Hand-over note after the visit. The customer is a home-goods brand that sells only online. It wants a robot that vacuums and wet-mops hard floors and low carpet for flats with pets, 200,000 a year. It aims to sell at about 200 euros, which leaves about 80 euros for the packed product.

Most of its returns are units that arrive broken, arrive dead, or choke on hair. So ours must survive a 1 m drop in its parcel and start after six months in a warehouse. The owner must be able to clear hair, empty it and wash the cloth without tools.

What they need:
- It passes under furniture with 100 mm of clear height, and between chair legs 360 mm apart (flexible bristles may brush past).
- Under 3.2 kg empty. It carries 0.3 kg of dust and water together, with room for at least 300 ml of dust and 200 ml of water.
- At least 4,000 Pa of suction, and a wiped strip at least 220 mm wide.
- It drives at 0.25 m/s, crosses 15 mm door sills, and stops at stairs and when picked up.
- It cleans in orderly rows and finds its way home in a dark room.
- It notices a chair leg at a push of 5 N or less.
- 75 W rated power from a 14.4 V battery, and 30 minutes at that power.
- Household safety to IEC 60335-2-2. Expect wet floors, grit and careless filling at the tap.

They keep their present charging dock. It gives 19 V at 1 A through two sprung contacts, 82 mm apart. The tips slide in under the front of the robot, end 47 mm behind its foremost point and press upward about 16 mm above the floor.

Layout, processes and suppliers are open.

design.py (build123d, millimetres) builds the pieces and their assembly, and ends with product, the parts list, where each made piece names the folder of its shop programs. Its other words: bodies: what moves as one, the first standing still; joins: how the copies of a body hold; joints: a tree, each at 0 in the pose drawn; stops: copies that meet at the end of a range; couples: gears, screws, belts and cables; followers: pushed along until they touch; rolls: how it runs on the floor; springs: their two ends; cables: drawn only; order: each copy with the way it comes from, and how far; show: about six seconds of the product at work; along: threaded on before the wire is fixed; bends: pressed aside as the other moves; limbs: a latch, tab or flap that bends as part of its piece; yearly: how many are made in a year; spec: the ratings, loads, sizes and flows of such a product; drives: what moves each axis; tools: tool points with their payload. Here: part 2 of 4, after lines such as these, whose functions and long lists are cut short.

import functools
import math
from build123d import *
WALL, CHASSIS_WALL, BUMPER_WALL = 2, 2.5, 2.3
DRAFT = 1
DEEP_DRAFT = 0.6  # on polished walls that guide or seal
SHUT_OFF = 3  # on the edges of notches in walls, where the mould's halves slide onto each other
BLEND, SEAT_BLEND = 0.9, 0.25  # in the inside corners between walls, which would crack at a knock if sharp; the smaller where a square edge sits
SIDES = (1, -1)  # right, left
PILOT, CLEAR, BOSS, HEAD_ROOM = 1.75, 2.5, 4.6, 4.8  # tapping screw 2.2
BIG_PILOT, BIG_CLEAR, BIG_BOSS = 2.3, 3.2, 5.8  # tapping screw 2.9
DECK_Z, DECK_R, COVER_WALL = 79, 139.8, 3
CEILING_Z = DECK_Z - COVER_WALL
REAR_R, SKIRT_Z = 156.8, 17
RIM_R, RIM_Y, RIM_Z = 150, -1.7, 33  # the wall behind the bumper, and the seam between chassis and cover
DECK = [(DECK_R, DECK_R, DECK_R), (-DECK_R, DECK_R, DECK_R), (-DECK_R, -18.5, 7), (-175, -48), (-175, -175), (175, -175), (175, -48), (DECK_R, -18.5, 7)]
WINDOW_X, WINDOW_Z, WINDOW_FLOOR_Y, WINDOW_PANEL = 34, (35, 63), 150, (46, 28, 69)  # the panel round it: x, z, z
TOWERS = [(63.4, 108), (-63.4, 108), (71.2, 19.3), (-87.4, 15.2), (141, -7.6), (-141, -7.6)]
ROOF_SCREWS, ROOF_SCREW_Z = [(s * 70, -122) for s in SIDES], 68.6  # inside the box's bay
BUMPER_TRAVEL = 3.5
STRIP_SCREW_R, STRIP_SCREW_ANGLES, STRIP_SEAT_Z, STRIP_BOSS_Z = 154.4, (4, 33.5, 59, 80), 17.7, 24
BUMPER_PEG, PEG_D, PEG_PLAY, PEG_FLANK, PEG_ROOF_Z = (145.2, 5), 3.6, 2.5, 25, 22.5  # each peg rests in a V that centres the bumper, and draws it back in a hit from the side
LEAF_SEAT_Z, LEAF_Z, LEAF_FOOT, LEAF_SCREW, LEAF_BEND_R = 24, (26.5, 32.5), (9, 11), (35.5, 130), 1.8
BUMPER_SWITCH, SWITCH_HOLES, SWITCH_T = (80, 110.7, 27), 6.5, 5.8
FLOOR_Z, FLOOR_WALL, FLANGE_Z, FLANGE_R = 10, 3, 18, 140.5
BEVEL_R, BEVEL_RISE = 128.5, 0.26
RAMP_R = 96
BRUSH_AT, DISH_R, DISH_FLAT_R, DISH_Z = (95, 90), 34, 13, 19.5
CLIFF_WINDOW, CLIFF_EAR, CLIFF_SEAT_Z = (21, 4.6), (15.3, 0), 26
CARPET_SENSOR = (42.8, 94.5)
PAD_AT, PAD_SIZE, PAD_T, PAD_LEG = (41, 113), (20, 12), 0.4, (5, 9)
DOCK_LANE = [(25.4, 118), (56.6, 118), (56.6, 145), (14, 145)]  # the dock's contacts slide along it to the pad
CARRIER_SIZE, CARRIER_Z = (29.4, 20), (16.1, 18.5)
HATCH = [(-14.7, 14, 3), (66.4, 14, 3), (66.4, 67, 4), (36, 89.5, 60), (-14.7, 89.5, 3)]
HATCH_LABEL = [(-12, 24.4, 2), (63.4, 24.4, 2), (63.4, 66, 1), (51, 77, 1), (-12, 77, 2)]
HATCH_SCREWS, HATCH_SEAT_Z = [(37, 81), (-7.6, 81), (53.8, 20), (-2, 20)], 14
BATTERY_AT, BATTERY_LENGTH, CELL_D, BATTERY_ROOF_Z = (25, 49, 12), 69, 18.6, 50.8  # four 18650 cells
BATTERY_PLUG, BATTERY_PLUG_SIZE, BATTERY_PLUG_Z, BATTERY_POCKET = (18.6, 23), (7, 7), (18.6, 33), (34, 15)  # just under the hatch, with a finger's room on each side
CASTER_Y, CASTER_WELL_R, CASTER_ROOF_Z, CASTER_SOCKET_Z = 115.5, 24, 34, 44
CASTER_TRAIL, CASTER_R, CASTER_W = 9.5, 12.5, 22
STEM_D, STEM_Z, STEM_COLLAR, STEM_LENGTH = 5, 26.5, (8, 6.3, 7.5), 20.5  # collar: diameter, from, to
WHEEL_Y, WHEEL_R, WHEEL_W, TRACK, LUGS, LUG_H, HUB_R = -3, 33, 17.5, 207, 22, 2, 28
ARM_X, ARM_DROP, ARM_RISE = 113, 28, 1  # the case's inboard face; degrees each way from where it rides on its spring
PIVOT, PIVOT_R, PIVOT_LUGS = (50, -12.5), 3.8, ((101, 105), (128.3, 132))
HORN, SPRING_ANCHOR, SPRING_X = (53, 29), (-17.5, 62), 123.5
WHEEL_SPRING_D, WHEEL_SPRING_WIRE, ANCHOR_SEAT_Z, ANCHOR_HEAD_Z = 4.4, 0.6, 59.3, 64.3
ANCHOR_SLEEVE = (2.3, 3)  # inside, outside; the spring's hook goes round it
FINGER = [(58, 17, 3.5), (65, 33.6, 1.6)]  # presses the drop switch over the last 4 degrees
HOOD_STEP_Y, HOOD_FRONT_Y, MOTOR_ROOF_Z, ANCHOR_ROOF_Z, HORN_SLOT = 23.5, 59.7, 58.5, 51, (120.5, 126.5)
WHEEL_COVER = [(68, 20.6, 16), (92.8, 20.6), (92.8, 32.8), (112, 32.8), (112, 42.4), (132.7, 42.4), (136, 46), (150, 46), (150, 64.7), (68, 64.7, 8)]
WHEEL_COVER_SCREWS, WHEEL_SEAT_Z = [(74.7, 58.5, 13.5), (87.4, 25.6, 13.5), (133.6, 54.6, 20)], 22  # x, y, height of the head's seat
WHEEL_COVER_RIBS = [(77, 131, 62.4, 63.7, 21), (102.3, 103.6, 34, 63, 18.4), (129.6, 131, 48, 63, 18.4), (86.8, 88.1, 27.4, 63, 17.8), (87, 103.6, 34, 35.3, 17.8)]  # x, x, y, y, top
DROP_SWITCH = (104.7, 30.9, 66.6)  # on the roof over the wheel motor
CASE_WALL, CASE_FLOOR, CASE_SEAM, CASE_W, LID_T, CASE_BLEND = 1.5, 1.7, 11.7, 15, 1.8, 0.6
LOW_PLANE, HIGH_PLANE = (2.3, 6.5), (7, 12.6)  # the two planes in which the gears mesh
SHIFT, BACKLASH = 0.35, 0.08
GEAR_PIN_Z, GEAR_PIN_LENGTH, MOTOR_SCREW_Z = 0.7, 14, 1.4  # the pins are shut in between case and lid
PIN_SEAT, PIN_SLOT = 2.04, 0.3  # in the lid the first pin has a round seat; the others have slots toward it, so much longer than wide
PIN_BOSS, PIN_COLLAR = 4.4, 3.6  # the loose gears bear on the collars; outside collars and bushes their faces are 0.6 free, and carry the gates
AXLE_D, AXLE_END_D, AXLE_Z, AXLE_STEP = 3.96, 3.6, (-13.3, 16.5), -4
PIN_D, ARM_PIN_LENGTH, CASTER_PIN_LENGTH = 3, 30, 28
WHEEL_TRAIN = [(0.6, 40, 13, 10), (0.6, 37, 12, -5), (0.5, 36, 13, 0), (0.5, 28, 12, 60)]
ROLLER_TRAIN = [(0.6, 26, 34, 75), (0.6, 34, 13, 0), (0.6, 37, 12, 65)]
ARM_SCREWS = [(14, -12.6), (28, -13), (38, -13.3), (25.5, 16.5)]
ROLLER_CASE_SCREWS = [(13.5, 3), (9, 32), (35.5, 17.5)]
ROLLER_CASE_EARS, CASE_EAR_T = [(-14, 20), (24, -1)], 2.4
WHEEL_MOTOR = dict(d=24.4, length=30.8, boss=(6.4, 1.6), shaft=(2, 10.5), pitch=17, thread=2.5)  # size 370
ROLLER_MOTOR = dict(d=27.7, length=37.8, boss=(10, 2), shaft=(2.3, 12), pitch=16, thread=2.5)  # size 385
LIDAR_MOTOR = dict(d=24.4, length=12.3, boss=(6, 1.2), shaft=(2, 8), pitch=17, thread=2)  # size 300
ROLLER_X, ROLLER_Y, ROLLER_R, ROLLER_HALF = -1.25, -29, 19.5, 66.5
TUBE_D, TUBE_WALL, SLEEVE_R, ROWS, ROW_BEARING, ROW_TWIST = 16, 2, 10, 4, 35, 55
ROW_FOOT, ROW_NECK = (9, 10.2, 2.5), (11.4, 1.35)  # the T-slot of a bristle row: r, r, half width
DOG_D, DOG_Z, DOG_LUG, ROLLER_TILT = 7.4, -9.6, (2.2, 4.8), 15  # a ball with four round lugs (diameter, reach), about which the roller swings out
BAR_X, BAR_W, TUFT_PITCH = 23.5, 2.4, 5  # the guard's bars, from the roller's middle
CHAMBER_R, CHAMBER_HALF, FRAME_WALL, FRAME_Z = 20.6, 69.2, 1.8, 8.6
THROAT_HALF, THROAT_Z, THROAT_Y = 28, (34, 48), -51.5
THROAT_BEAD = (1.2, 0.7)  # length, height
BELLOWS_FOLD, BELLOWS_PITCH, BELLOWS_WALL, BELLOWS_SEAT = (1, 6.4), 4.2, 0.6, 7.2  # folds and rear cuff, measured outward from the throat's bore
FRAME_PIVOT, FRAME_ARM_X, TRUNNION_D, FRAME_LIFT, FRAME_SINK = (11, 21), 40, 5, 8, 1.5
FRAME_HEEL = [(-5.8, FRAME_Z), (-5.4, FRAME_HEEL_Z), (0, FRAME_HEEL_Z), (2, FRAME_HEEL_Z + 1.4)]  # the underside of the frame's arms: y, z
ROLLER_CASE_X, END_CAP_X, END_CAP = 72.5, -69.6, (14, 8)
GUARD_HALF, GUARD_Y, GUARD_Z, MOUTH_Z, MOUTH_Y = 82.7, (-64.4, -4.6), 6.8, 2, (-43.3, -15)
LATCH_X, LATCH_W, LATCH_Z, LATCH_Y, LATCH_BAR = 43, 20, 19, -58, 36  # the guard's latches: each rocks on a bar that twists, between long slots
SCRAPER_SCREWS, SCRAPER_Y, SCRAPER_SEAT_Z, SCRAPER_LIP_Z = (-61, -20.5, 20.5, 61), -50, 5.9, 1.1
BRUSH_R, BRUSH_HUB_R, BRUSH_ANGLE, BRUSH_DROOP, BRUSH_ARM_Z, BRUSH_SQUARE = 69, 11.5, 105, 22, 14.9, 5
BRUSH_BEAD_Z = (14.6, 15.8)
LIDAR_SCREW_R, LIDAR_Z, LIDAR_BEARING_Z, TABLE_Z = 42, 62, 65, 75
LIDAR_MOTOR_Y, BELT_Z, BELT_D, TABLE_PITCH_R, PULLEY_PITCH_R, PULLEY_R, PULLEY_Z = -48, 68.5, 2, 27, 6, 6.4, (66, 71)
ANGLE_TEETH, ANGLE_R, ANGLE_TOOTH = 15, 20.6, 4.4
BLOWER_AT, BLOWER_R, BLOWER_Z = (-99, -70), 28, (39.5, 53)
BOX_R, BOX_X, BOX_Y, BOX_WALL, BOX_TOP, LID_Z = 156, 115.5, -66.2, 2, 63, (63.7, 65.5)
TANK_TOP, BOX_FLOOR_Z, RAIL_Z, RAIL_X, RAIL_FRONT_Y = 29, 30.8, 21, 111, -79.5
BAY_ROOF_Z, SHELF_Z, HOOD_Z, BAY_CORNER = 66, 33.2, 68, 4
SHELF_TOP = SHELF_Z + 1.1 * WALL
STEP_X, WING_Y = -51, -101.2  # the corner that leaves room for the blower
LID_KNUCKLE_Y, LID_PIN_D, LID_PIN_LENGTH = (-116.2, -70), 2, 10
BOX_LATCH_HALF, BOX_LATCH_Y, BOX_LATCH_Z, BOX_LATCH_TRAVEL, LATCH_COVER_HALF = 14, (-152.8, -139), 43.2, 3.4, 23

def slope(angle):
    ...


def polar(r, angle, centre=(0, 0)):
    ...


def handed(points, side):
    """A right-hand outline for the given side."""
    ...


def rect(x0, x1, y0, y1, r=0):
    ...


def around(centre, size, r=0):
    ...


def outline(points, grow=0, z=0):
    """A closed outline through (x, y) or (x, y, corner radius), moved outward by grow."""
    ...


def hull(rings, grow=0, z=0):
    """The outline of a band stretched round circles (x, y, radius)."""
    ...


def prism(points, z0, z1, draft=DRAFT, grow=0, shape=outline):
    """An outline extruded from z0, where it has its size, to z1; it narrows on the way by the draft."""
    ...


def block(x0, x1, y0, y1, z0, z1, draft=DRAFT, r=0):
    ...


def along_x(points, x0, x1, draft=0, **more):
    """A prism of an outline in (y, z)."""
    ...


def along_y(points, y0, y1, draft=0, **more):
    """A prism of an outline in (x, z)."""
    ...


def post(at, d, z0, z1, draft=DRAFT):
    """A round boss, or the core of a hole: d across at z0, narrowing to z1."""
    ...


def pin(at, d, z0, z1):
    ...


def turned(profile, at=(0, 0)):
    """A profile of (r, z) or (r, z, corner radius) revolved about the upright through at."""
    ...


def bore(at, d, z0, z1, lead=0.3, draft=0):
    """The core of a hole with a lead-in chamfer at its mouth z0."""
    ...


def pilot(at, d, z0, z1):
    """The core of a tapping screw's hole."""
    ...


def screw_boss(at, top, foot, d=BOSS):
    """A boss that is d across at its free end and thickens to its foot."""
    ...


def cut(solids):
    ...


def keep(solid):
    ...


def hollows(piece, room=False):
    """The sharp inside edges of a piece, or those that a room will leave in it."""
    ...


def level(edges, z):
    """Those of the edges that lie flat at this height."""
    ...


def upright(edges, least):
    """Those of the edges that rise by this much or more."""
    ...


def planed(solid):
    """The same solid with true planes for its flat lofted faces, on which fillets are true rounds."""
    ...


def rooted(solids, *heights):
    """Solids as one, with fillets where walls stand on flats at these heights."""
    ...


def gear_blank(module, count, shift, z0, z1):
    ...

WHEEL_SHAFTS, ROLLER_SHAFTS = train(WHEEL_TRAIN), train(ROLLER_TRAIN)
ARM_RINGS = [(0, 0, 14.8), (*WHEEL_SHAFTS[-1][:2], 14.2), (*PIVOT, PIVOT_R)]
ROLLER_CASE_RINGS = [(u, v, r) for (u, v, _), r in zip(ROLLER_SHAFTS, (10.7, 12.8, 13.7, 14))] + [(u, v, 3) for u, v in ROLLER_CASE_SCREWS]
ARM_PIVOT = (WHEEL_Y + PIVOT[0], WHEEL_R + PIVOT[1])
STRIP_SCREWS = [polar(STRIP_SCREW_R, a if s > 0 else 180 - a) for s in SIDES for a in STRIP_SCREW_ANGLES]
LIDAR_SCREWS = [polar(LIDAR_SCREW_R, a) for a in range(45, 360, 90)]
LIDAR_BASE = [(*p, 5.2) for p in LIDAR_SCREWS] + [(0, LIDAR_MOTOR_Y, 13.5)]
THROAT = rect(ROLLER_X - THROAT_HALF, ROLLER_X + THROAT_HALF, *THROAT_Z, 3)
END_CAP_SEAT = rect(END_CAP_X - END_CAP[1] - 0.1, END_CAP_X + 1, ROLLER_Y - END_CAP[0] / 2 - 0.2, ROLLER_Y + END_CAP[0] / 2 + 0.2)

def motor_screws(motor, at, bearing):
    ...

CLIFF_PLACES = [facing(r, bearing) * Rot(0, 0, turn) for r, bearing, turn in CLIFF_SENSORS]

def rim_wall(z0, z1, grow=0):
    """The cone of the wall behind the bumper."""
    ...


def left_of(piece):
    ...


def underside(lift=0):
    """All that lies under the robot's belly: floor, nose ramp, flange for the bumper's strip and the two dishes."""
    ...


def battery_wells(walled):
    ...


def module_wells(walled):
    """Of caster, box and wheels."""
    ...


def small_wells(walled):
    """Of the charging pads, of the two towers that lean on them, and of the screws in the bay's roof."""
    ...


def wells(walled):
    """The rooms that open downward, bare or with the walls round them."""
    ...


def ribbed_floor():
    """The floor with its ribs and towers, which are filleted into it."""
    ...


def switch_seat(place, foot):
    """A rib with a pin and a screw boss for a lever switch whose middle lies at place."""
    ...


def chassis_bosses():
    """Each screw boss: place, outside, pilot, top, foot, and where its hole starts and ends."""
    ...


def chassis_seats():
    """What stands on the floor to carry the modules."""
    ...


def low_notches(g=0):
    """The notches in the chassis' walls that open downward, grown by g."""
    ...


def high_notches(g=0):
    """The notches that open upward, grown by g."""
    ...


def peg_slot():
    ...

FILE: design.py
def chassis_windows():
    y, z, r = *FRAME_PIVOT, TRUNNION_D / 2 + 0.08
    blank = (-BRUSH_AT[0], BRUSH_AT[1])
    windows = [prism([(-83.3, -66), (83.3, -66), (83.3, -40), (95, -40), (95, -18), (83.3, -18), (83.3, -3.4), (-83.3, -3.4)], 5, 14, 0),  # roller bay, with room for the guard to slide off its hooks
               *low_notches(), *high_notches(),
               along_y(THROAT, -70, -60, grow=BELLOWS_SEAT),  # the bellows' cuff
               prism(around((BLOWER_AT[0], BLOWER_AT[1] + 14.5), (4.2, 5)), BLOWER_Z[0] - 2.4, 45, 0),  # keys the blower
               block(-LATCH_COVER_HALF - 0.6, LATCH_COVER_HALF + 0.6, -160, -135, 60, 75),
               block(-BOX_X - 5, -BOX_X, WING_Y, WING_Y + 5, SHELF_TOP, 75, 0),  # beside the left rail the bay's wall ends level with the shelf
               prism(around(BATTERY_PLUG, BATTERY_PLUG_SIZE), BATTERY_PLUG_Z[1] - 1, BATTERY_PLUG_Z[1] + WALL + 0.01, 0, grow=0.1),
               pin(BRUSH_AT, 11, 15, 25), pin(blank, 24.6, 19, DISH_Z + 0.4) - pin(blank, 22.4, 18, 21),  # the left dish is blanked off
               bore(CARPET_SENSOR, 10.15, 20, 5), bore((0, CASTER_Y), STEM_D + 0.15, CASTER_ROOF_Z, 50)]
    windows += [post((x, y), HEAD_ROOM + 2.6 + 2 * (BUMPER_TRAVEL if y > 20 else PEG_PLAY), FLANGE_Z - 1, STRIP_SEAT_Z + 1.7) for x, y in STRIP_SCREWS]  # room for the strip's screw seats
    windows += [place * prism(around((0, 0), CLIFF_WINDOW, CLIFF_WINDOW[1] / 2), FLANGE_Z + FLOOR_WALL / 2, end, -DEEP_DRAFT, grow=0.08) for place in CLIFF_PLACES for end in (12, 37)]
    lanes = turned([(RAMP_R, 5), (FLANGE_R - 0.5, 5), (FLANGE_R - 0.5, FLANGE_Z + 0.3), (RAMP_R, FLOOR_Z + 0.4)])
    for s in SIDES:
        windows += [prism(handed([(76.7, 32), (80, 31), (93.5, 31), (93.5, 58), (81, 58), (76.7, 55)], s), 20, 30, 0),
                    prism(handed(DOCK_LANE, s), 5, 20, 0) & lanes,
                    prism(handed(peg_slot(), s), 15, PEG_ROOF_Z, 0),
                    prism(around((s * PAD_AT[0], PAD_AT[1]), (PAD_SIZE[0] + 4, 9), 1), 15, 25, 0),
                    along_x([(y - r - 0.1, 26), (y - r, z - r, r - 0.05), (y + r, z - r, r - 0.05), (y + r + 0.1, 26)], s * 41.3, s * 48)]
    return windows


def make_chassis():
    with BuildPart() as plan:
        add(post((0, 0), 2 * (REAR_R - 2.7), 5, 80, DRAFT))
        keep(prism(DECK, DECK_Z + 2, 4, -DEEP_DRAFT, grow=-COVER_WALL - 0.3))
        add([rim_wall(5, RIM_Z), pin((0, RIM_Y), 2 * (RIM_R - WALL - 0.7), 5, 75)])
    with BuildPart() as rim:
        add(rim_wall(FLOOR_Z, RIM_Z))
        inner, root_z = RIM_R - 1.6, FLANGE_Z + FLOOR_WALL
        cut(turned([(0, 5), (inner - 1.5, 5), (inner - 1.5, root_z), (inner - (RIM_Z + 1 - root_z) * slope(DEEP_DRAFT), root_z, BLEND), (inner, RIM_Z + 1), (0, RIM_Z + 1)], (0, RIM_Y)))
        keep(block(-160, 160, -30, 160, 5, 40))
        cut([prism(handed([(41, 126), (80, 100), (105, 112), (105, 150), (41, 150)], s), RIM_Z + 1, LEAF_SEAT_Z) for s in SIDES])  # leaves and levers pass here
        cut(block(-WINDOW_X - 4, WINDOW_X + 4, 138, 155, RIM_Z + 1, RIM_Z - 2.5))  # and the front window here
    over_shelf = rect(-RAIL_X + 2, STEP_X - 7, WING_Y, BOX_Y)
    shelf_root = rooted([module_wells(True)[2], prism(over_shelf, SHELF_Z + 0.5, SHELF_TOP, 0)], SHELF_TOP) & prism(over_shelf, SHELF_Z + 1, SHELF_TOP + 2, 0)
    with BuildPart() as chassis:
        add([ribbed_floor(), rim.part, shelf_root, *small_wells(True), rooted(battery_wells(True), HATCH_SEAT_Z + WALL),
             rooted([pin((0, 0), 2 * BEVEL_R - 2, FLOOR_Z - 2, FLOOR_Z + FLOOR_WALL), *module_wells(True)], FLOOR_Z + FLOOR_WALL, WHEEL_SEAT_Z + CHASSIS_WALL)])
        keep(plan.part)
        add(chassis_seats() + [screw_boss(p, top, foot, d) for p, d, _, top, foot, _, _ in chassis_bosses()])
        cut([underside(0), *map(planed, wells(False))])
        cut(chassis_windows() + [pin(p, BIG_CLEAR, 55, 75) for p in TOWERS] + [pin(p, CLEAR, 55, 75) for p in ROOF_SCREWS] + [pilot(p, d, z0, z1) for p, _, d, _, _, z0, z1 in chassis_bosses()])
        corners = hollows(chassis)
        roofs = (CASTER_ROOF_Z, CASTER_ROOF_Z + CHASSIS_WALL, BATTERY_ROOF_Z, BATTERY_PLUG_Z[1], HOOD_Z, MOTOR_ROOF_Z, ANCHOR_ROOF_Z, ANCHOR_ROOF_Z + CHASSIS_WALL)
        ledges, long = (BAY_ROOF_Z, BAY_ROOF_Z + CHASSIS_WALL, MOTOR_ROOF_Z + WALL), corners.filter_by(lambda edge: edge.length > 20)
        fillet([edge for z in roofs for edge in level(corners, z)] + [edge for z in ledges for edge in level(long, z)], BLEND)
        rails = [prism(handed([(RAIL_X + 0.4, RAIL_FRONT_Y), (117, RAIL_FRONT_Y), (117, -99), (RAIL_X + 0.4, -104)], s), RAIL_Z - WALL, RAIL_Z, 0) for s in SIDES]
        add(rails + [part for s in SIDES for part in switch_seat((s * DROP_SWITCH[0], *DROP_SWITCH[1:]), MOTOR_ROOF_Z + 0.3)])
        cut([pin((s * DROP_SWITCH[0] + SWITCH_HOLES / 2, DROP_SWITCH[1]), 1.46, MOTOR_ROOF_Z + 0.9, MOTOR_ROOF_Z + 3) for s in SIDES])
    return chassis.part


def make_battery_hatch():
    with BuildPart() as hatch:
        add(prism(HATCH, HATCH_SEAT_Z, FLOOR_Z))
        cut(prism(HATCH, HATCH_SEAT_Z + 1, FLOOR_Z + WALL, grow=-1.3))
        add([post(p, HEAD_ROOM + 2.8, FLOOR_Z + 1, HATCH_SEAT_Z) for p in HATCH_SCREWS])
        add(post(BATTERY_PLUG, 2.4, FLOOR_Z + 1, HATCH_SEAT_Z))  # takes the gate, in the free room under the battery's plug
        cut(prism(HATCH_LABEL, FLOOR_Z - 1, FLOOR_Z + 0.4, 0))
        cut([post(p, HEAD_ROOM, FLOOR_Z - 0.1, FLOOR_Z + 2.2) for p in HATCH_SCREWS] + [pin(p, CLEAR, 9, 15) for p in HATCH_SCREWS])
    return hatch.part


def make_pad_carrier():
    with BuildPart() as carrier:
        add(prism(around((0, 0), CARRIER_SIZE, 4.5), CARRIER_Z[1], CARRIER_Z[0], 0, grow=-0.08))
        chamfer(carrier.edges().group_by(Axis.Z)[-1], 0.3)
        fillet(carrier.edges().group_by(Axis.Z)[0], 0.6)
        cut([prism(around((s * (PAD_SIZE[0] / 2 + 0.1), 0), (1.8, PAD_LEG[0])), 14, 20, 0, grow=0.08) for s in SIDES])
    return carrier.part


def make_charging_pad():
    half, top = PAD_SIZE[0] / 2, PAD_LEG[1]
    with BuildPart() as pad:
        with BuildSketch():
            RectangleRounded(PAD_SIZE[0] - 1.6, PAD_SIZE[1], 1)
        extrude(amount=PAD_T)
        add(along_y([(-half - 1, top), (-half - 1, 0, 2 * PAD_T), (half + 1, 0, 2 * PAD_T), (half + 1, top), (half + 1 - PAD_T, top), (half + 1 - PAD_T, PAD_T, PAD_T),
                     (-half - 1 + PAD_T, PAD_T, PAD_T), (-half - 1 + PAD_T, top)], -PAD_LEG[0] / 2, PAD_LEG[0] / 2))
    return pad.part

# ================================================================ Gear cases and wheel modules
def gear_case(rings, shafts, screws, motor, bearing, bosses=()):
    """The half of a gear case that carries the motor; called inside its piece."""
    motor_at = shafts[-1][:2]
    with BuildPart() as tub:
        add(prism(rings, CASE_SEAM, 0, shape=hull))
        cut(prism(rings, CASE_SEAM + 1, CASE_FLOOR, DEEP_DRAFT, grow=-CASE_WALL + 0.1, shape=hull))
        add([screw_boss(p, CASE_SEAM, 1) for p in screws] + list(bosses))
        corners = hollows(tub)
        fillet(level(corners, CASE_FLOOR) + upright(corners, 9), CASE_BLEND)
    add([tub.part] + [pin(s, PIN_COLLAR, 1, LOW_PLANE[0] - 0.15) for s in shafts[1:-1]] + [post((0, 0), 11.2, 0.5, -3.6)])
    cut([pilot(p, PILOT, CASE_SEAM, 2) for p in screws] + [bore(s, 1.98, LOW_PLANE[0] - 0.15, GEAR_PIN_Z, 0.2) for s in shafts[1:-1]])
    cut([bore((0, 0), 7.96, CASE_FLOOR, CASE_FLOOR - 4), pin((0, 0), 5, -5, 0), pin(motor_at, motor["boss"][0] + 0.1, -1, 3)])
    cut([pin(p, d, z, 2) for p in motor_screws(motor, motor_at, bearing) for d, z in ((motor["thread"] + 0.3, -1), (2 * motor["thread"] + 0.3, MOTOR_SCREW_Z))])


def gear_lid(rings, shafts, screws):
    inside, stop = CASE_W - LID_T, HIGH_PLANE[1] + 0.15
    add(prism(rings, CASE_SEAM, CASE_W, shape=hull))
    cut(prism(rings, CASE_SEAM - 1, inside, grow=-CASE_WALL + 0.1, shape=hull))
    add([pin(p, BOSS, CASE_SEAM, inside + 0.5) for p in screws] + [post((0, 0), 11.2, inside, stop + 5.1)])
    add([pin(s, d, z0, z1) for s in shafts[1:-1] for d, z0, z1 in ((PIN_COLLAR, stop, inside), (PIN_BOSS, inside, CASE_W + 0.8))])
    (u0, v0, _), floor = shafts[1], GEAR_PIN_Z + GEAR_PIN_LENGTH + 0.2
    cut([pin(p, CLEAR, 10, 16) for p in screws] + [bore((u0, v0), PIN_SEAT, stop, floor, 0.2), bore((0, 0), 7.96, inside, stop + 4)])
    for u, v, _ in shafts[2:-1]:
        slot = [(*polar(s * PIN_SLOT / 2, math.degrees(math.atan2(v - v0, u - u0)), (u, v)), PIN_SEAT / 2) for s in SIDES]
        cut([prism(slot, stop, floor, 0, shape=hull), prism(slot, stop - 0.05, stop + 0.2, 45, grow=0.25, shape=hull)])


@functools.cache
def make_right_arm():
    with BuildPart() as arm:
        gear_case(ARM_RINGS, WHEEL_SHAFTS, ARM_SCREWS, WHEEL_MOTOR, WHEEL_TRAIN[-1][3], [post(PIVOT, 2 * PIVOT_R - 1, CASE_SEAM, 1, -DEEP_DRAFT)])
        horn = prism([(HORN[0] - 2, HORN[1] - 8, 4.5), (*HORN, 3.2)], CASE_SEAM - 2.4, CASE_SEAM, 0, shape=hull) + prism(FINGER, CASE_SEAM - 2.4, CASE_SEAM, 0, shape=hull)
        add([horn - prism(ARM_RINGS, 0, 15, 0, grow=-0.7, shape=hull), post(PIVOT, 2 * PIVOT_R - 0.6, 0.5, PIVOT_LUGS[0][1] + 0.3 - ARM_X)])
        cut([pin(HORN, 2.6, 5, 15), post(PIVOT, 3.1, 2, 13, -DEEP_DRAFT), post(PIVOT, 3.1, 2, -9, -DEEP_DRAFT)])
    return arm.part


@functools.cache
def make_right_arm_lid():
    with BuildPart() as lid:
        gear_lid(ARM_RINGS, WHEEL_SHAFTS, ARM_SCREWS)
        add(pin(PIVOT, 2 * PIVOT_R - 1, CASE_SEAM, CASE_W - 1))
        cut(bore(PIVOT, 3.1, CASE_W, 10))
    return lid.part


def make_left_arm():
    return left_of(make_right_arm())


def make_left_arm_lid():
    return left_of(make_right_arm_lid())


def arm_belly(y):
    """The height of the arm's lower edge at y when the wheel hangs free."""
    lean = math.asin((ARM_RINGS[0][2] - PIVOT_R) / math.hypot(*PIVOT)) + math.atan2(PIVOT[1], PIVOT[0]) + math.radians(ARM_DROP)
    return ARM_PIVOT[1] - PIVOT_R / math.cos(lean) - (ARM_PIVOT[0] - y) * math.tan(lean)


@functools.cache
def make_right_wheel_cover():
    y, z = ARM_PIVOT
    with BuildPart() as cover:
        add(prism(WHEEL_COVER, 5, WHEEL_SEAT_Z, 0))
        keep(underside(WALL))
        add([post((x, v), HEAD_ROOM + 2.4, WHEEL_SEAT_Z, FLOOR_Z, -DEEP_DRAFT) for x, v, _ in WHEEL_COVER_SCREWS])
        add([block(x0 + 0.15, x1 - 0.15, y - 3.3, y + 3.3, z + 3.3, FLOOR_Z, -DEEP_DRAFT, 0.5) for x0, x1 in PIVOT_LUGS])
        add(along_x([(42.4, 9), (44.4, 9), (44.4, arm_belly(44.4)), (42.4, arm_belly(42.4))], ARM_X + 9, ARM_X + 13.5))  # the arm's stop when the wheel drops
        add([block(*plan, top, FLOOR_Z, -DEEP_DRAFT) for *plan, top in WHEEL_COVER_RIBS])
        keep(rim_wall(5, RIM_Z))
        cut(underside(0))
        cut([post((x, v), HEAD_ROOM - 0.2, seat, 9, -DRAFT) for x, v, seat in WHEEL_COVER_SCREWS] + [post((x, v), CLEAR, seat, 25, -DRAFT) for x, v, seat in WHEEL_COVER_SCREWS])
        cut(Plane.YZ * bore(ARM_PIVOT, 2.96, PIVOT_LUGS[0][0] + 0.1, PIVOT_LUGS[1][1] + 0.2))
    return cover.part


def make_left_wheel_cover():
    return left_of(make_right_wheel_cover())


def pinion(module, motor):
    with BuildPart() as gear:
        add(gear_blank(module, 12, SHIFT, LOW_PLANE[0], HIGH_PLANE[0]))
        cut(bore((0, 0), motor["shaft"][0] - 0.04, LOW_PLANE[0], 9, 0.2))
    return gear.part


def make_wheel_pinion():
    return pinion(WHEEL_TRAIN[-1][0], WHEEL_MOTOR)


def make_roller_pinion():
    return pinion(ROLLER_TRAIN[-1][0], ROLLER_MOTOR)


def web(module, count, hub_r, z0, z1):
    """The ring that is cored out of a gear between hub and rim."""
    return pin((0, 0), module * (count - 3.2) - 2.8, z0, z1) - pin((0, 0), 2 * hub_r, z0, z1)


def compound_gear(stage, wheel_low):
    """The wheel of one stage with the pinion of the next, loose on a 2 mm pin."""
    (module, count, _, _), (small_module, _, small_count, _) = WHEEL_TRAIN[stage], WHEEL_TRAIN[stage - 1]
    wheel, small = (LOW_PLANE, (LOW_PLANE[1], HIGH_PLANE[1])) if wheel_low else (HIGH_PLANE, (LOW_PLANE[0], HIGH_PLANE[0]))
    with BuildPart() as gear:
        add([gear_blank(module, count, -SHIFT, *wheel), gear_blank(small_module, small_count, SHIFT, *small)])
        cut([web(module, count, 2.8, *((wheel[0], wheel[1] - 2) if wheel_low else (wheel[0] + 2.6, wheel[1]))), bore((0, 0), 2.1, LOW_PLANE[0], 13, 0.2)])
    return gear.part


def make_first_gear():
    return compound_gear(3, True)


def make_second_gear():
    return compound_gear(2, False)


def make_third_gear():
    return compound_gear(1, True)


def single_gear(module, count, shift, hub_d, hole):
    with BuildPart() as gear:
        add([gear_blank(module, count, shift, *HIGH_PLANE), post((0, 0), hub_d, HIGH_PLANE[0], CASE_FLOOR + 0.2 if hole > 3 else LOW_PLANE[0], DEEP_DRAFT)])
        cut([web(module, count, hub_d / 2, HIGH_PLANE[0], HIGH_PLANE[1] - 2.8), bore((0, 0), hole, HIGH_PLANE[1], 0, 0.2)])
    return gear.part


def make_wheel_gear():
    return single_gear(*WHEEL_TRAIN[0][:2], -SHIFT, 7.4, AXLE_D - 0.04)


def make_roller_gear():
    return single_gear(*ROLLER_TRAIN[0][:2], SHIFT, 7.4, AXLE_D - 0.04)


def make_idler_gear():
    return single_gear(*ROLLER_TRAIN[1][:2], -SHIFT, 4.4, 2.1)


def axle_profile():
    r, end = AXLE_D / 2, AXLE_END_D / 2
    return [(0, AXLE_Z[0]), (end - 0.3, AXLE_Z[0]), (end, AXLE_Z[0] + 0.5), (end, AXLE_STEP), (r, AXLE_STEP + 0.5), (r, AXLE_Z[1] - 0.3), (r - 0.3, AXLE_Z[1]), (0, AXLE_Z[1])]


def make_axle():
    """Knurled where hub and gear sit; the hub's end is thinner, to pass the bush."""
    with BuildPart() as axle:
        with BuildSketch(Plane.XZ):
            Polygon(*axle_profile(), align=None)
        revolve(axis=Axis.Z)
    return axle.part


def pin_profile(length, d=PIN_D):
    r = d / 2
    return [(0, 0), (r - 0.3, 0), (r, 0.3), (r, length - 0.3), (r - 0.3, length), (0, length)]


def knurled_pin(length, d=PIN_D):
    with BuildPart() as shank:
        with BuildSketch(Plane.XZ):
            Polygon(*pin_profile(length, d), align=None)
        revolve(axis=Axis.Z)
    return shank.part


def make_arm_pin():
    """Knurled at the end that goes in last."""
    return knurled_pin(ARM_PIN_LENGTH)


def make_caster_pin():
    """Knurled at both ends, where the fork grips it."""
    return knurled_pin(CASTER_PIN_LENGTH)


def make_lid_pin():
    """Knurled at the end that goes in last, which the box's ear grips."""
    return knurled_pin(LID_PIN_LENGTH, LID_PIN_D)


def hub_rim():
    half = WHEEL_W / 2 - 0.5
    return [(0, -half), (HUB_R - 0.15, -half), (HUB_R, 0), (HUB_R - 0.15, half), (0, half)]


WHEEL_MID = TRACK / 2 - ARM_X  # along the axle, in the gear case's frame


def make_wheel_hub():
    half, boss = WHEEL_W / 2 - 0.5, (AXLE_Z[0] - WHEEL_MID, AXLE_STEP - WHEEL_MID)
    with BuildPart() as hub:
        add(turned(hub_rim()))
        cut([post((0, 0), 2 * (HUB_R - 2.4), way * (half + 1), way * 1.4) for way in SIDES])
        add([post((0, 0), 8.4, 0, boss[0] - 1.6), post((0, 0), 8.4, 0, boss[1])])
        with PolarLocations(0, 6):
            add([block(3, HUB_R - 1, -0.9, 0.9, 0, high) for high in (boss[0] - 1, boss[1] - 1)])
        corners = hollows(hub)
        fillet(level(corners, 1.4) + level(corners, -1.4) + upright(corners, 2), BLEND)
        cut(bore((0, 0), AXLE_END_D - 0.04, boss[1], boss[0]))
    return hub.part


def make_tyre():
    pitch, root = 360 / LUGS, WHEEL_R - LUG_H
    with BuildPart() as tyre:
        for way in SIDES:  # two rows of lugs, half a pitch apart
            tread = [polar(r, pitch * (k + f + (way < 0) / 2)) for k in range(LUGS) for r, f in ((root, -0.3), (WHEEL_R + 0.08, -0.24), (WHEEL_R + 0.08, 0.24), (root, 0.3))]
            add(prism(tread, 0, way * (WHEEL_W / 2 - 0.5), DEEP_DRAFT))
        cut(turned(hub_rim()))
    return tyre.part


def coil(outer, wire, length):
    """A tube; for a spring, the room that its coils take."""
    with BuildPart() as spring:
        with BuildSketch():
            Circle(outer / 2)
            Circle(outer / 2 - wire, mode=Mode.SUBTRACT)
        extrude(amount=length)
    return spring.part


SPRING_Y = (SPRING_ANCHOR[0] + ANCHOR_SLEEVE[1] / 2, WHEEL_Y + HORN[0] - 4.6)  # the coil's ends; its hooks reach the anchor's sleeve and the horn


def make_wheel_spring():
    return coil(WHEEL_SPRING_D, WHEEL_SPRING_WIRE, SPRING_Y[1] - SPRING_Y[0])


# ================================================================ Caster, drawn about its swivel
def make_caster_fork():
    top, half, roof = 27.6, CASTER_W / 2 + 0.6, 2 * CASTER_R + 0.9
    pocket = rect(-half, half, -30, -CASTER_TRAIL + CASTER_R + 1, 3)
    dome = turned([(0, 7), (14.5, 7, 4), (22.2, 15.5, 5), (22.6, top), (0, top)])
    with BuildPart() as fork:
        add(dome)
        cut(turned([(0, 8.8), (13.7, 8.8, 2.5), (20.4, 16.2, 3.5), (20.9, top + 1), (0, top + 1)]))
        add([(prism(pocket, 5, top, grow=1.8) + prism(around((0, -CASTER_TRAIL), (2 * half + 9, 6.4)), 5, CASTER_R + 3.3)) & dome,
             post((0, 0), STEM_D + 4, top - 1, STEM_Z + STEM_COLLAR[1])])
        cut([prism(pocket, 4, roof), bore((0, 0), STEM_D - 0.06, STEM_Z + STEM_COLLAR[1], STEM_Z + 0.3)])
        corners = hollows(fork)
        fillet(level(corners, roof) + level(corners, top), BLEND)
        fillet(hollows(fork).filter_by(lambda edge: edge.length > 6.5 and not edge.is_closed), BLEND / 2)
        seat = [(-CASTER_TRAIL - 1.9, 4), (-CASTER_TRAIL + 1.9, 4), (-CASTER_TRAIL + 1.48, CASTER_R - 2), (-CASTER_TRAIL + 1.48, CASTER_R + 1.5, 1.45),
                (-CASTER_TRAIL - 1.48, CASTER_R + 1.5, 1.45), (-CASTER_TRAIL - 1.48, CASTER_R - 2)]
        cut(along_x(seat, -14.2, 14.2))
    return fork.part


def make_caster_roller():
    half = CASTER_W / 2
    with BuildPart() as roller:
        with BuildSketch(Plane.XZ):
            with BuildLine():
                ThreePointArc((CASTER_R - 1.6, -half), (CASTER_R, 0), (CASTER_R - 1.6, half))
                Polyline((CASTER_R - 1.6, half), (1.75, half), (1.58, 0), (1.75, -half), (CASTER_R - 1.6, -half))
            make_face()
        revolve(axis=Axis.Z)
        cut([turned([(3.6, way * (half + 1)), (3.9, way * 1.2), (CASTER_R - 3.3, way * 1.2), (CASTER_R - 3, way * (half + 1))]) for way in SIDES])
    return roller.part


STEM_GROOVE_D, STEM_GROOVE = 4, (CASTER_SOCKET_Z - STEM_Z + 0.2, CASTER_SOCKET_Z - STEM_Z + 0.95)  # for a DIN 6799 clip, size 4


def stem_profile():
    r, (collar, low, high) = STEM_D / 2, STEM_COLLAR
    return [(0, 0.5), (r - 0.3, 0.5), (r, 1), (r, low), (collar / 2, low), (collar / 2, high), (r, high), (r, STEM_LENGTH - 0.4), (r - 0.4, STEM_LENGTH), (0, STEM_LENGTH)]


def make_caster_stem():
    with BuildPart() as stem:
        with BuildSketch(Plane.XZ):
            Polygon(*stem_profile(), align=None)
        revolve(axis=Axis.Z)
        cut(pin((0, 0), 6, *STEM_GROOVE) - pin((0, 0), STEM_GROOVE_D, *STEM_GROOVE))
    return stem.part


# ================================================================ Roller module
def case_ear(u, v):
    return [(u, v, 3), (u + (11 - u) * 0.4, v + (14 - v) * 0.4, 5)]


def over_ear(u, v, g=0):
    """The room of the steel that comes down onto an ear of the roller's gear case."""
    return prism(case_ear(u, v), CASE_EAR_T, CASE_SEAM + 1, -SHUT_OFF, 0.2 + g, hull)


def make_roller_case():
    with BuildPart() as case:
        gear_case(ROLLER_CASE_RINGS, ROLLER_SHAFTS, ROLLER_CASE_SCREWS, ROLLER_MOTOR, ROLLER_TRAIN[-1][3])
        inside, pad = prism(ROLLER_CASE_RINGS, -1, 15, 0, grow=-0.9, shape=hull), prism(ROLLER_CASE_RINGS, 0, CASE_SEAM, grow=0.3, shape=hull)  # over an ear the wall's draft is turned round
        for u, v in ROLLER_CASE_EARS:
            add([prism(case_ear(u, v), 0, CASE_EAR_T, 0, shape=hull) - inside, (over_ear(u, v) & pad) - inside])
        cut([pin(p, CLEAR, -1, 4) for p in ROLLER_CASE_EARS])
    return case.part


def make_roller_case_lid():
    with BuildPart() as lid:
        gear_lid(ROLLER_CASE_RINGS, ROLLER_SHAFTS, ROLLER_CASE_SCREWS)
    return lid.part


def chamber(g):
    """The section of the roller's room, grown by g."""
    front, rear, top = ROLLER_Y + CHAMBER_R, ROLLER_Y - CHAMBER_R, ROLLER_R + CHAMBER_R
    return [(front + g + 0.35, 0), (front + g - 0.35, top + g, CHAMBER_R + g - 0.5), (rear - g + 3.6, top + g, CHAMBER_R + g - 0.5), (rear - g - 5.6, 0)]


def chamber_ends(g):
    return block(ROLLER_X - CHAMBER_HALF - g, ROLLER_X + CHAMBER_HALF + g, -70, 0, FRAME_Z, 50, DEEP_DRAFT)


def make_roller_frame():
    (y, z), under = FRAME_PIVOT, FRAME_HEEL[-1][1]
    throat = [(x + math.copysign(0.12, ROLLER_X - x) * (v == THROAT_Z[1]), v, r) for x, v, r in THROAT]  # its sides lean in, for draft
    bead = along_y(throat, THROAT_Y + THROAT_BEAD[0], THROAT_Y, grow=FRAME_WALL + THROAT_BEAD[1]) & block(-60, 60, -70, -31, THROAT_Z[0] + 3, 55, 0)
    with BuildPart() as frame:
        add(along_x(chamber(FRAME_WALL), -80, 80) & chamber_ends(FRAME_WALL))
        add([block(ROLLER_X - CHAMBER_HALF - FRAME_WALL, ROLLER_X + CHAMBER_HALF + FRAME_WALL, -58, -5.8, FRAME_Z, FRAME_Z + 1.8, 0),
             prism(END_CAP_SEAT, FRAME_Z, ROLLER_R + END_CAP[0] / 2 + FRAME_WALL, grow=FRAME_WALL),
             along_y(throat, -30.5, THROAT_Y, DEEP_DRAFT, grow=FRAME_WALL + 0.2) & block(-60, 60, -70, -31, 30, 55), bead,  # the bellows hooks over it
             block(ROLLER_X + CHAMBER_HALF, ROLLER_CASE_X, ROLLER_Y - 7.6, ROLLER_Y + 7.6, FRAME_Z, ROLLER_R + 7.6, 0, 0)])  # the seat of the gear case's boss
        for u, v in ROLLER_CASE_EARS:
            foot, top = ROLLER_R + v - 2.3 - 4 * (u < 0), ROLLER_R + v + 2.3
            add(along_x([(ROLLER_Y + u - 2.45, foot), (ROLLER_Y + u + 2.45, foot), (ROLLER_Y + u + 2.3, top, 1), (ROLLER_Y + u - 2.3, top, 1)], ROLLER_CASE_X, ROLLER_CASE_X - 9.5))
        for s in SIDES:
            arm = [(-8, FRAME_Z), *FRAME_HEEL, (y + 4, under), (y + 3.9, z + 3.2, 2), (-9, z + 7)]
            add([along_x(arm, 0, s * 50) & prism(around((s * FRAME_ARM_X, 0), (3.1, 50)), FRAME_Z, 32, DEEP_DRAFT), Plane.YZ * pin(FRAME_PIVOT, TRUNNION_D, s * FRAME_ARM_X, s * (FRAME_ARM_X + 5.5)),
                 prism(handed(rect(FRAME_ARM_X, FRAME_ARM_X + 1.7, y - 3, y + 3), s), z, under),  # under the trunnion the draft is turned round
                 prism(handed(rect(LATCH_X - 6, LATCH_X + 6, LATCH_Y - 0.1, -51.5), s), FRAME_Z, LATCH_Z, DEEP_DRAFT) - prism(handed(rect(LATCH_X - 4.2, LATCH_X + 4.2, LATCH_Y + 1.8, -50), s), FRAME_Z + 1.8, 25, -DRAFT)])
        cut([along_x(chamber(0), -80, 80) & chamber_ends(0), prism(END_CAP_SEAT, FRAME_Z - 1, ROLLER_R + END_CAP[0] / 2, DEEP_DRAFT), along_y(THROAT, THROAT_Y - 1, -33, DEEP_DRAFT, grow=0.2)])
        corners = hollows(frame)
        fillet(corners.filter_by(lambda edge: abs(abs((edge @ 0.5).X - ROLLER_X) - CHAMBER_HALF) < 0.4 and (edge @ 0.5).Y < ROLLER_Y + CHAMBER_R + 1), BLEND)  # the chamber's ends
        fillet(hollows(frame).filter_by_position(Axis.X, -FRAME_ARM_X + 5, FRAME_ARM_X - 5).filter_by_position(Axis.Y, -40, ROLLER_Y).filter_by_position(Axis.Z, THROAT_Z[0], 55), BLEND)  # the throat
        fillet(level(hollows(frame), FRAME_Z + 1.8).filter_by_position(Axis.Y, LATCH_Y, -40).filter_by_position(Axis.X, -CHAMBER_HALF, CHAMBER_HALF), BLEND / 2)  # the rear flange
        fillet(hollows(frame).filter_by_position(Axis.X, -90, ROLLER_X - CHAMBER_HALF).filter_by_position(Axis.Z, FRAME_Z + 2, 55), BLEND / 2)  # the end cap's seat
        cut([Plane.YZ * bore((ROLLER_Y, ROLLER_R), 11.3, ROLLER_CASE_X, 66)] + [Plane.YZ * pilot((ROLLER_Y + u, ROLLER_R + v), PILOT, ROLLER_CASE_X, ROLLER_CASE_X - 8) for u, v in ROLLER_CASE_EARS])
    return frame.part


def make_pivot_cap():
    """Drawn about its screw."""
    with BuildPart() as cap:
        with BuildSketch():
            with Locations((0, -3)):
                RectangleRounded(6, 12, 2)
            Circle(CLEAR / 2, mode=Mode.SUBTRACT)
        extrude(amount=2, taper=DRAFT)
    return cap.part


def bellows_skin(outside):
    """The bellows' inside or outside, through sections of y and how far each stands off the throat's bore."""
    (low, high), bead_y, wall_y = BELLOWS_FOLD, THROAT_Y + THROAT_BEAD[0], BOX_Y + 3.1
    folds = []
    for k in range(4):
        half = 0.7 if k % 2 != outside else 0.25
        folds += [(THROAT_Y - 1.7 - k * BELLOWS_PITCH / 2 + way * half, (low if k % 2 else high) + BELLOWS_WALL * outside) for way in SIDES]
    if outside:
        front = [(bead_y + 1, 3.2), (THROAT_Y + 0.1, 3.5)]
        rear = [(wall_y + 2.1, high + BELLOWS_WALL), (wall_y + 0.5, BELLOWS_SEAT + 0.6), (wall_y, BELLOWS_SEAT + 0.6), (wall_y - 0.05, BELLOWS_SEAT + 0.05), (wall_y - 2.5, BELLOWS_SEAT + 0.05),
                (wall_y - 2.55, BELLOWS_SEAT + 1.4), (BOX_Y, BELLOWS_SEAT + 1.4), (BOX_Y - 0.1, 6.2), (BOX_Y - 1.2, 2.4)]
    else:
        front = [(bead_y + 1, 2), (bead_y + 0.7, FRAME_WALL - 0.2), (bead_y + 0.1, FRAME_WALL - 0.2), (bead_y, FRAME_WALL + THROAT_BEAD[1]), (THROAT_Y - 0.55, FRAME_WALL + THROAT_BEAD[1])]
        rear = [(wall_y + 1.65, 6.1), (BOX_Y + 0.6, 6.1), (BOX_Y - 0.6, 2), (BOX_Y - 1.2, 2)]
    return Solid.make_loft([Plane.XZ * outline(THROAT, off, -y) for y, off in front + folds + rear], ruled=True)


def make_bellows():
    """Silicone of 40 Shore A. One cuff hooks over the throat's bead and one snaps into the bay's wall; the folds take up the frame's lift, and the box bends the lip by 1."""
    with BuildPart() as bellows:
        add(bellows_skin(True))
        cut(bellows_skin(False))
    return bellows.part


def make_roller_tube():
    return coil(TUBE_D, TUBE_WALL, 2 * (ROLLER_HALF - 0.5))


def twisted(section, bearing, z0, z1):
    """A piece of one of the roller's V-shaped rows, from z0 to z1 on one side of the middle."""
    turn = lambda z: bearing - ROW_TWIST * abs(z) / ROLLER_HALF
    return Solid.make_loft([Rot(0, 0, turn(z)) * outline(section, 0, z) for z in (z0 + (z1 - z0) * k / 4 for k in range(5))])


def row_section(play, top):
    """The T of a bristle row's backing."""
    (floor, ledge, foot), neck = ROW_FOOT, ROW_NECK[1]
    half = [(floor + play, foot - play), (ledge - play, foot - play), (ledge - play, neck - play), (top, neck - play)]
    return half + [(r, -v) for r, v in half[::-1]]


def make_roller_sleeve():
    ridge = [(SLEEVE_R - 1.5, -4.3), (ROW_NECK[0], -3.4), (ROW_NECK[0], 3.4), (SLEEVE_R - 1.5, 4.3)]
    blade, gap = [(SLEEVE_R - 0.8, -1), (ROLLER_R - 0.3, -0.55), (ROLLER_R - 0.3, 0.55), (SLEEVE_R - 0.8, 1)], BAR_W / 2 + 1
    with BuildPart() as sleeve:
        Cylinder(SLEEVE_R, 2 * ROLLER_HALF - 1)
        Cylinder(TUBE_D / 2 + 0.02, 2 * ROLLER_HALF, mode=Mode.SUBTRACT)
        # the blades are notched where the guard's bars cross them
        blades = [twisted(blade, ROW_BEARING + 180 / ROWS, way * z0, way * z1) for way in SIDES for z0, z1 in ((0, BAR_X - gap), (BAR_X + gap, ROLLER_HALF - 1))]
        with PolarLocations(0, ROWS):
            add(blades + [twisted(ridge, ROW_BEARING, 0, way * (ROLLER_HALF - 1)) for way in SIDES])
            cut([twisted(row_section(0, ROW_NECK[0] + 1), ROW_BEARING, 0, way * (ROLLER_HALF - 1)) for way in SIDES])
    return sleeve.part


def make_bristle_row():
    backing = row_section(0.02, ROW_NECK[0])
    places = [way * (BAR_X + 4.2 * math.copysign(1, k) + TUFT_PITCH * (k + (k < 0))) for way in SIDES for k in range(-4, 8)]
    with BuildPart() as row:
        add([twisted(backing, ROW_BEARING, 0, way * (ROLLER_HALF - 1)) for way in SIDES])
        add([Rot(0, 0, ROW_BEARING - ROW_TWIST * abs(z) / ROLLER_HALF) * along_tuft(z) for z in places])
    return row.part


def along_tuft(z):
    return Plane.YZ * post((0, z), 4.8, ROLLER_R, SLEEVE_R + 0.6, 8.5)


def make_roller_plug():
    """z = 0 at the tube's end. The slotted socket takes the drive dog; at the idle end a pin stands in the hole below it."""
    lug, reach = DOG_LUG
    with BuildPart() as plug:
        add([pin((0, 0), TUBE_D - 2 * TUBE_WALL - 0.06, -3, 0), post((0, 0), TUBE_D - 2 * TUBE_WALL - 0.06, -3, -9), pin((0, 0), TUBE_D, 0, 1.2), post((0, 0), 6.6, -9, -15)])
        cut([bore((0, 0), DOG_D + 0.25, 1.2, -7.2, 0.6, DEEP_DRAFT), bore((0, 0), 2.96, -7.2, -14)])
        cut([prism(around((0, 0), size, 0.3), 1.3, -4.5, DEEP_DRAFT, grow=0.13) for size in ((2 * reach, lug), (lug, 2 * reach))])
    return plug.part


def make_drive_dog():
    lug, reach = DOG_LUG
    with BuildPart() as dog:
        with Locations((0, 0, DOG_Z)):
            Sphere(DOG_D / 2)
        add([Pos(0, 0, DOG_Z) * side * turned([(0, -reach), (lug / 2, -reach, 0.5), (lug / 2, reach, 0.5), (0, reach)]) for side in (Plane.YZ.location, Plane.XZ.location)])
        add(post((0, 0), 5.7, DOG_Z, AXLE_STEP - 0.3))
        cut([pin((0, 0), 10, DOG_Z - 2.4, DOG_Z - 5), bore((0, 0), AXLE_END_D - 0.04, AXLE_STEP - 0.3, AXLE_Z[0])])
    return dog.part


def make_end_cap():
    size, deep = END_CAP
    with BuildPart() as cap:
        add(prism(around((0, 0), (size, size), 4), 0, deep - 0.3))
        cut([bore((0, 0), 5.96, 0, 4), pin((0, 0), 4, 3, deep - 1.8), post((0, 0), size - 3, deep, 1.8) - post((0, 0), 8.6, deep, 1, -DRAFT)])
    return cap.part


def latch_taper(side, g=0):
    """A latch of the guard narrows upward together with the steel that reaches through its slot to the barb."""
    return prism(around((side * LATCH_X, LATCH_Y), (11.8, 12)), GUARD_Z, 25, SHUT_OFF, g)

def make_roller_guard():
    """Unlatched, its rear edge swings down until the lugs are free, and it slides forward off its two hooks."""
    left, right = ROLLER_X - CHAMBER_HALF + 0.4, ROLLER_X + CHAMBER_HALF - 0.4
    nose = lambda g: along_x([(-8 - g, FRAME_Z - 0.3 + 3 * g), (-13.4 - g / 2, MOUTH_Z + g, 1), (-54.4 + g, MOUTH_Z + g, 1), (-55 + g, FRAME_Z - 0.3 + 3 * g)], -90, 90) & \
        block(left - 4.4 + g, right + 3 - g, -60, 0, 14, 0, 4)
    lugs = ([(-53.05, FRAME_Z), (-51.4, FRAME_Z), (-51.5, FRAME_Z + 1.6), (-52.5, FRAME_Z + 1.6)], [(-59.7, FRAME_Z), (-58.1, FRAME_Z), (-58.4, FRAME_Z + 1.6), (-59.6, FRAME_Z + 1.6)])  # astride the frame's rear edge
    with BuildPart() as guard:
        add([block(-GUARD_HALF, GUARD_HALF, *GUARD_Y, GUARD_Z, FRAME_Z, 0, 1), nose(0)])
        fillet(level(hollows(guard), GUARD_Z), BLEND / 2)
        cut([block(left, right, *MOUTH_Y, 0, 12, -DRAFT), Plane.YZ * pin((ROLLER_Y, ROLLER_R), 2 * ROLLER_R + 1.2, left, right),
             block(left, right, -55.5, MOUTH_Y[0] + 1, 0, SCRAPER_SEAT_Z)])  # mouth, roller's room and the scraper's seat
        add([prism(around((ROLLER_X + s * BAR_X, sum(MOUTH_Y) / 2), (BAR_W, MOUTH_Y[1] - MOUTH_Y[0] + 1)), MOUTH_Z, MOUTH_Z + 1.6, 0) for s in SIDES])
        add([prism(around((ROLLER_X + s * BAR_X, MOUTH_Y[0] + 0.2), (BAR_W, 1.6)), MOUTH_Z, SCRAPER_SEAT_Z + 0.3, 0) for s in SIDES])
        add([prism(around((ROLLER_X + s * BAR_X, MOUTH_Y[0] - 0.3), (BAR_W, 2)), SCRAPER_SEAT_Z, SCRAPER_SEAT_Z + 1, 0) for s in SIDES])
        add([screw_boss((ROLLER_X + x, SCRAPER_Y), 11, GUARD_Z, BOSS - 0.2) for x in SCRAPER_SCREWS])
        add(block(END_CAP_X - END_CAP[1] + 1, END_CAP_X - END_CAP[1] + 3, ROLLER_Y - 5, ROLLER_Y + 5, GUARD_Z + 1, ROLLER_R - END_CAP[0] / 2))  # traps the roller's end cap
        for s in SIDES:
            x = s * LATCH_X
            latch = [(LATCH_Y - 2, GUARD_Z), (LATCH_Y - 0.35, GUARD_Z), (LATCH_Y - 0.2, LATCH_Z + 0.1), (LATCH_Y + 0.75, LATCH_Z + 0.1), (LATCH_Y + 0.75, LATCH_Z + 0.8), (LATCH_Y - 0.6, LATCH_Z + 3.4), (LATCH_Y - 1.6, LATCH_Z + 3.4)]
            cut([prism(around((x, LATCH_Y + 0.5), (LATCH_BAR, 1.8)), GUARD_Z - 0.1, 10), prism(around((x, GUARD_Y[0]), (LATCH_BAR, 4)), 5, 10, 0)])
            add(along_x(latch, x - 7, x + 7) & latch_taper(s))
            add(prism(around((x, GUARD_Y[0] + 2.1), (LATCH_W - 4, 2.2), 0.5), FRAME_Z, GUARD_Z - 3.6))  # finger tab
            add([along_x(lug, s * x0, s * (x0 + 6)) for lug, x0 in zip(lugs, (36, 12))])
            hook = [(GUARD_Y[1], GUARD_Z + 1), (GUARD_Y[1] - 0.1, FRAME_Z + 4), (GUARD_Y[1] - 1, FRAME_Z + 4), (GUARD_Y[1] - 1.8, FRAME_Z + 1.9), (GUARD_Y[1] - 1.4, GUARD_Z + 1)]
            add(along_x(hook, s * 52, s * 60))
            cut(prism(around((s * 56, GUARD_Y[1] - 1.9), (9, 1.6)), GUARD_Z - 0.1, FRAME_Z + 1.9))  # a window under the hook
        cut([pilot((ROLLER_X + x, SCRAPER_Y), PILOT, SCRAPER_SEAT_Z, 12) for x in SCRAPER_SCREWS])
    return guard.part


def make_scraper():
    half, lip = CHAMBER_HALF - 0.8, MOUTH_Y[0] - 0.8
    with BuildPart() as scraper:
        add(along_x([(-53.5, SCRAPER_SEAT_Z), (lip, SCRAPER_SEAT_Z), (lip, SCRAPER_LIP_Z), (lip - 0.8, SCRAPER_LIP_Z), (lip - 1.2, SCRAPER_SEAT_Z - 1.05), (-53.5, SCRAPER_SEAT_Z - 1.05)], -half, half))
        cut([pin((x, SCRAPER_Y), BOSS - 0.1, 0, 8) for x in SCRAPER_SCREWS])
    return scraper.part


def make_scraper_clamp():
    half, top = CHAMBER_HALF - 0.8, SCRAPER_SEAT_Z - 0.9
    with BuildPart() as clamp:
        add(block(-half, half, -54.2, MOUTH_Y[0] - 2.3, top, MOUTH_Z, r=0.6))
        add([pin((x, SCRAPER_Y), BOSS - 0.3, top, SCRAPER_SEAT_Z) for x in SCRAPER_SCREWS])  # spacers: the screws seat on these, with the rubber squeezed by a seventh
        cut([pin((x, SCRAPER_Y), HEAD_ROOM, 0, top - 1.2) for x in SCRAPER_SCREWS] + [pin((x, SCRAPER_Y), CLEAR, 0, 8) for x in SCRAPER_SCREWS])
        cut([prism(around((s * 40.5, SCRAPER_Y), (12, 5)), 0, MOUTH_Z + 0.5, 0) for s in SIDES])
    return clamp.part


# ================================================================ Side brush, drawn about its axis
def drooping(k):
    """The frame of arm k: x runs out and down along it."""
    return Rot(0, 0, 120 * k) * Location((0, 0, BRUSH_ARM_Z), (0, BRUSH_DROOP, 0))


def bundle():
    sections = [(16, 3.2, 1.6), (24, 3.2, 1.6), (BRUSH_R + 0.6, 13, 1)]  # along the arm: place, width, thickness
    return Solid.make_loft([Plane.YZ * outline(around((0, 0), (wide, thick), 0.45), 0, x) for x, wide, thick in sections], ruled=True)


def make_side_tuft():
    """Straight as it is moulded in; the floor bends it up by 11, and its last 20 lie flat."""
    root = [drooping(0) * Plane.YZ.location * outline(around((0, 0), (3.2, 1.6), 0.45), 0, x) for x in (16, 24)]
    start, high = polar(24, -BRUSH_DROOP, (0, BRUSH_ARM_Z - 0.5))
    bend = 2 * high / slope(BRUSH_DROOP)
    spots = [(start + bend * f, high * (1 - f) ** 2) for f in (0.2, 0.4, 0.6, 0.8, 1)] + [(BRUSH_R, 0)]
    with BuildPart() as tuft:
        add(Solid.make_loft(root + [Plane.YZ * outline(around((0, z + 0.5), (3.2 + 9.8 * (r - start) / (BRUSH_R - start), 1 + 0.6 * z / high), 0.45), 0, r) for r, z in spots], ruled=True))
        cut([Rot(0, 0, a * 0.3) * Pos(0, a * 0.02) * block(44, 75, a * 0.75 - 0.12, a * 0.75 + 0.12, -2, 4, 0) for a in (-3, -1.5, 0, 1.5, 3)])  # the bristles part toward their tips
    return tuft.part


def make_side_brush_hub():
    """TPE of 90 Shore A."""
    top = DISH_Z - 0.7
    with BuildPart() as hub:
        add(turned([(0, 8.6), (5, 8.6, 10), (BRUSH_HUB_R, 9.9, 1), (BRUSH_HUB_R - 0.2, top), (0, top)]))
        add([drooping(k) * along_x([(-2.7, -0.01), (-2.2, -2.1), (2.2, -2.1), (2.7, -0.01), (2.2, 2.1), (-2.2, 2.1)], 8, 23.5) for k in range(3)])
        cut([post((0, 0), 2 * BRUSH_HUB_R - 3.6, top + 1, 12.6) - post((0, 0), 9.6, top + 2, 11, -DRAFT), prism(around((0, 0), (BRUSH_SQUARE - 0.05,) * 2), top + 1, 11.5, 0)])
        cut(prism(around((0, 0), (BRUSH_SQUARE + 0.8, BRUSH_SQUARE - 0.05)), BRUSH_BEAD_Z[0] - 0.1, BRUSH_BEAD_Z[1] + 0.1, 0))  # snaps over the shaft's beads
        cut([drooping(k) * along_x(around((0, 0), (3.2, 1.6), 0.45), 16, 24) for k in range(3)])
    return hub.part


# ================================================================ Lidar, drawn about its axis
def make_lidar_base():
    top, motor = LIDAR_Z + WALL, (0, LIDAR_MOTOR_Y)
    with BuildPart() as base:
        add(prism(LIDAR_BASE, LIDAR_Z, top, shape=hull))
        add([post(p, BIG_BOSS + 3.6, top, CEILING_Z - 1.8, DEEP_DRAFT) for p in LIDAR_SCREWS])  # these clamp the turret cap's flange
        add(turned([(0, top), (11.5, top), (11.5, LIDAR_BEARING_Z), (9.96, LIDAR_BEARING_Z, SEAT_BLEND), (9.96, LIDAR_BEARING_Z + 3), (9.9, LIDAR_BEARING_Z + 6.7), (9.6, LIDAR_BEARING_Z + 7), (0, LIDAR_BEARING_Z + 7)]))  # seat of a 6804
        fillet(level(hollows(base), top).filter_by(lambda edge: edge.radius < BIG_BOSS), BLEND / 2)
        cut([post(p, BIG_BOSS + 0.4, top, 80, -DEEP_DRAFT) for p in LIDAR_SCREWS] + [pin(p, BIG_CLEAR, 60, 66) for p in LIDAR_SCREWS])
        cut([post((0, 0), 16.1, top, 75, -DEEP_DRAFT), pin((0, 0), 8, 60, 66), pin(motor, LIDAR_MOTOR["boss"][0] + 0.1, 60, 66), prism(around((-20.5, 0), (4, 5)), 60, 66, 0, grow=0.06)])
        cut([pin(p, 2.3, 60, 66) for p in motor_screws(LIDAR_MOTOR, motor, 90)])
    return base.part


def make_lidar_table():
    under, rim = TABLE_Z - WALL, TABLE_PITCH_R + 0.6
    with BuildPart() as table:
        add(turned([(0, under), (14.4, under, BLEND), (14.4, LIDAR_BEARING_Z + 7), (16.03, LIDAR_BEARING_Z + 7, SEAT_BLEND), (16.1, LIDAR_BEARING_Z + 0.4), (16.4, LIDAR_BEARING_Z), (17.7, LIDAR_BEARING_Z),
                    (17.85, under, BLEND), (rim - 3.2, under, BLEND), (rim - 3.05, 65.8), (rim, 65.8), (rim, under, BLEND), (29, under), (29, TABLE_Z), (26.3, TABLE_Z, BLEND / 2), (26.3, TABLE_Z + 2), (25, TABLE_Z + 2), (25, TABLE_Z, BLEND), (0, TABLE_Z)]))
        cut(turned([(TABLE_PITCH_R - BELT_D / 2, BELT_Z + way * 1.05, 1) for way in SIDES] + [(rim + 1, BELT_Z - way * 1.1) for way in SIDES]))  # the belt's groove
        # the teeth that give the angle; one is half as wide, and marks zero as the beam points ahead
        half, whole = (rooted([block(ANGLE_R - 0.6, ANGLE_R + 0.6, -ANGLE_TOOTH / 2, end, under + 0.5, 66.2), block(ANGLE_R - 1.7, ANGLE_R + 1.7, -3.3, 3.3, under, under + 1, 0)], under) for end in (0, ANGLE_TOOTH / 2))
        add([Rot(0, 0, 180 + 360 * k / ANGLE_TEETH) * (whole if k else half) for k in range(ANGLE_TEETH)])
        add([pin((s * 17, -4), 2.38, TABLE_Z - 1, TABLE_Z + 3) for s in SIDES])
        cut(pin((0, 0), 8.1, 70, 80))
    return table.part
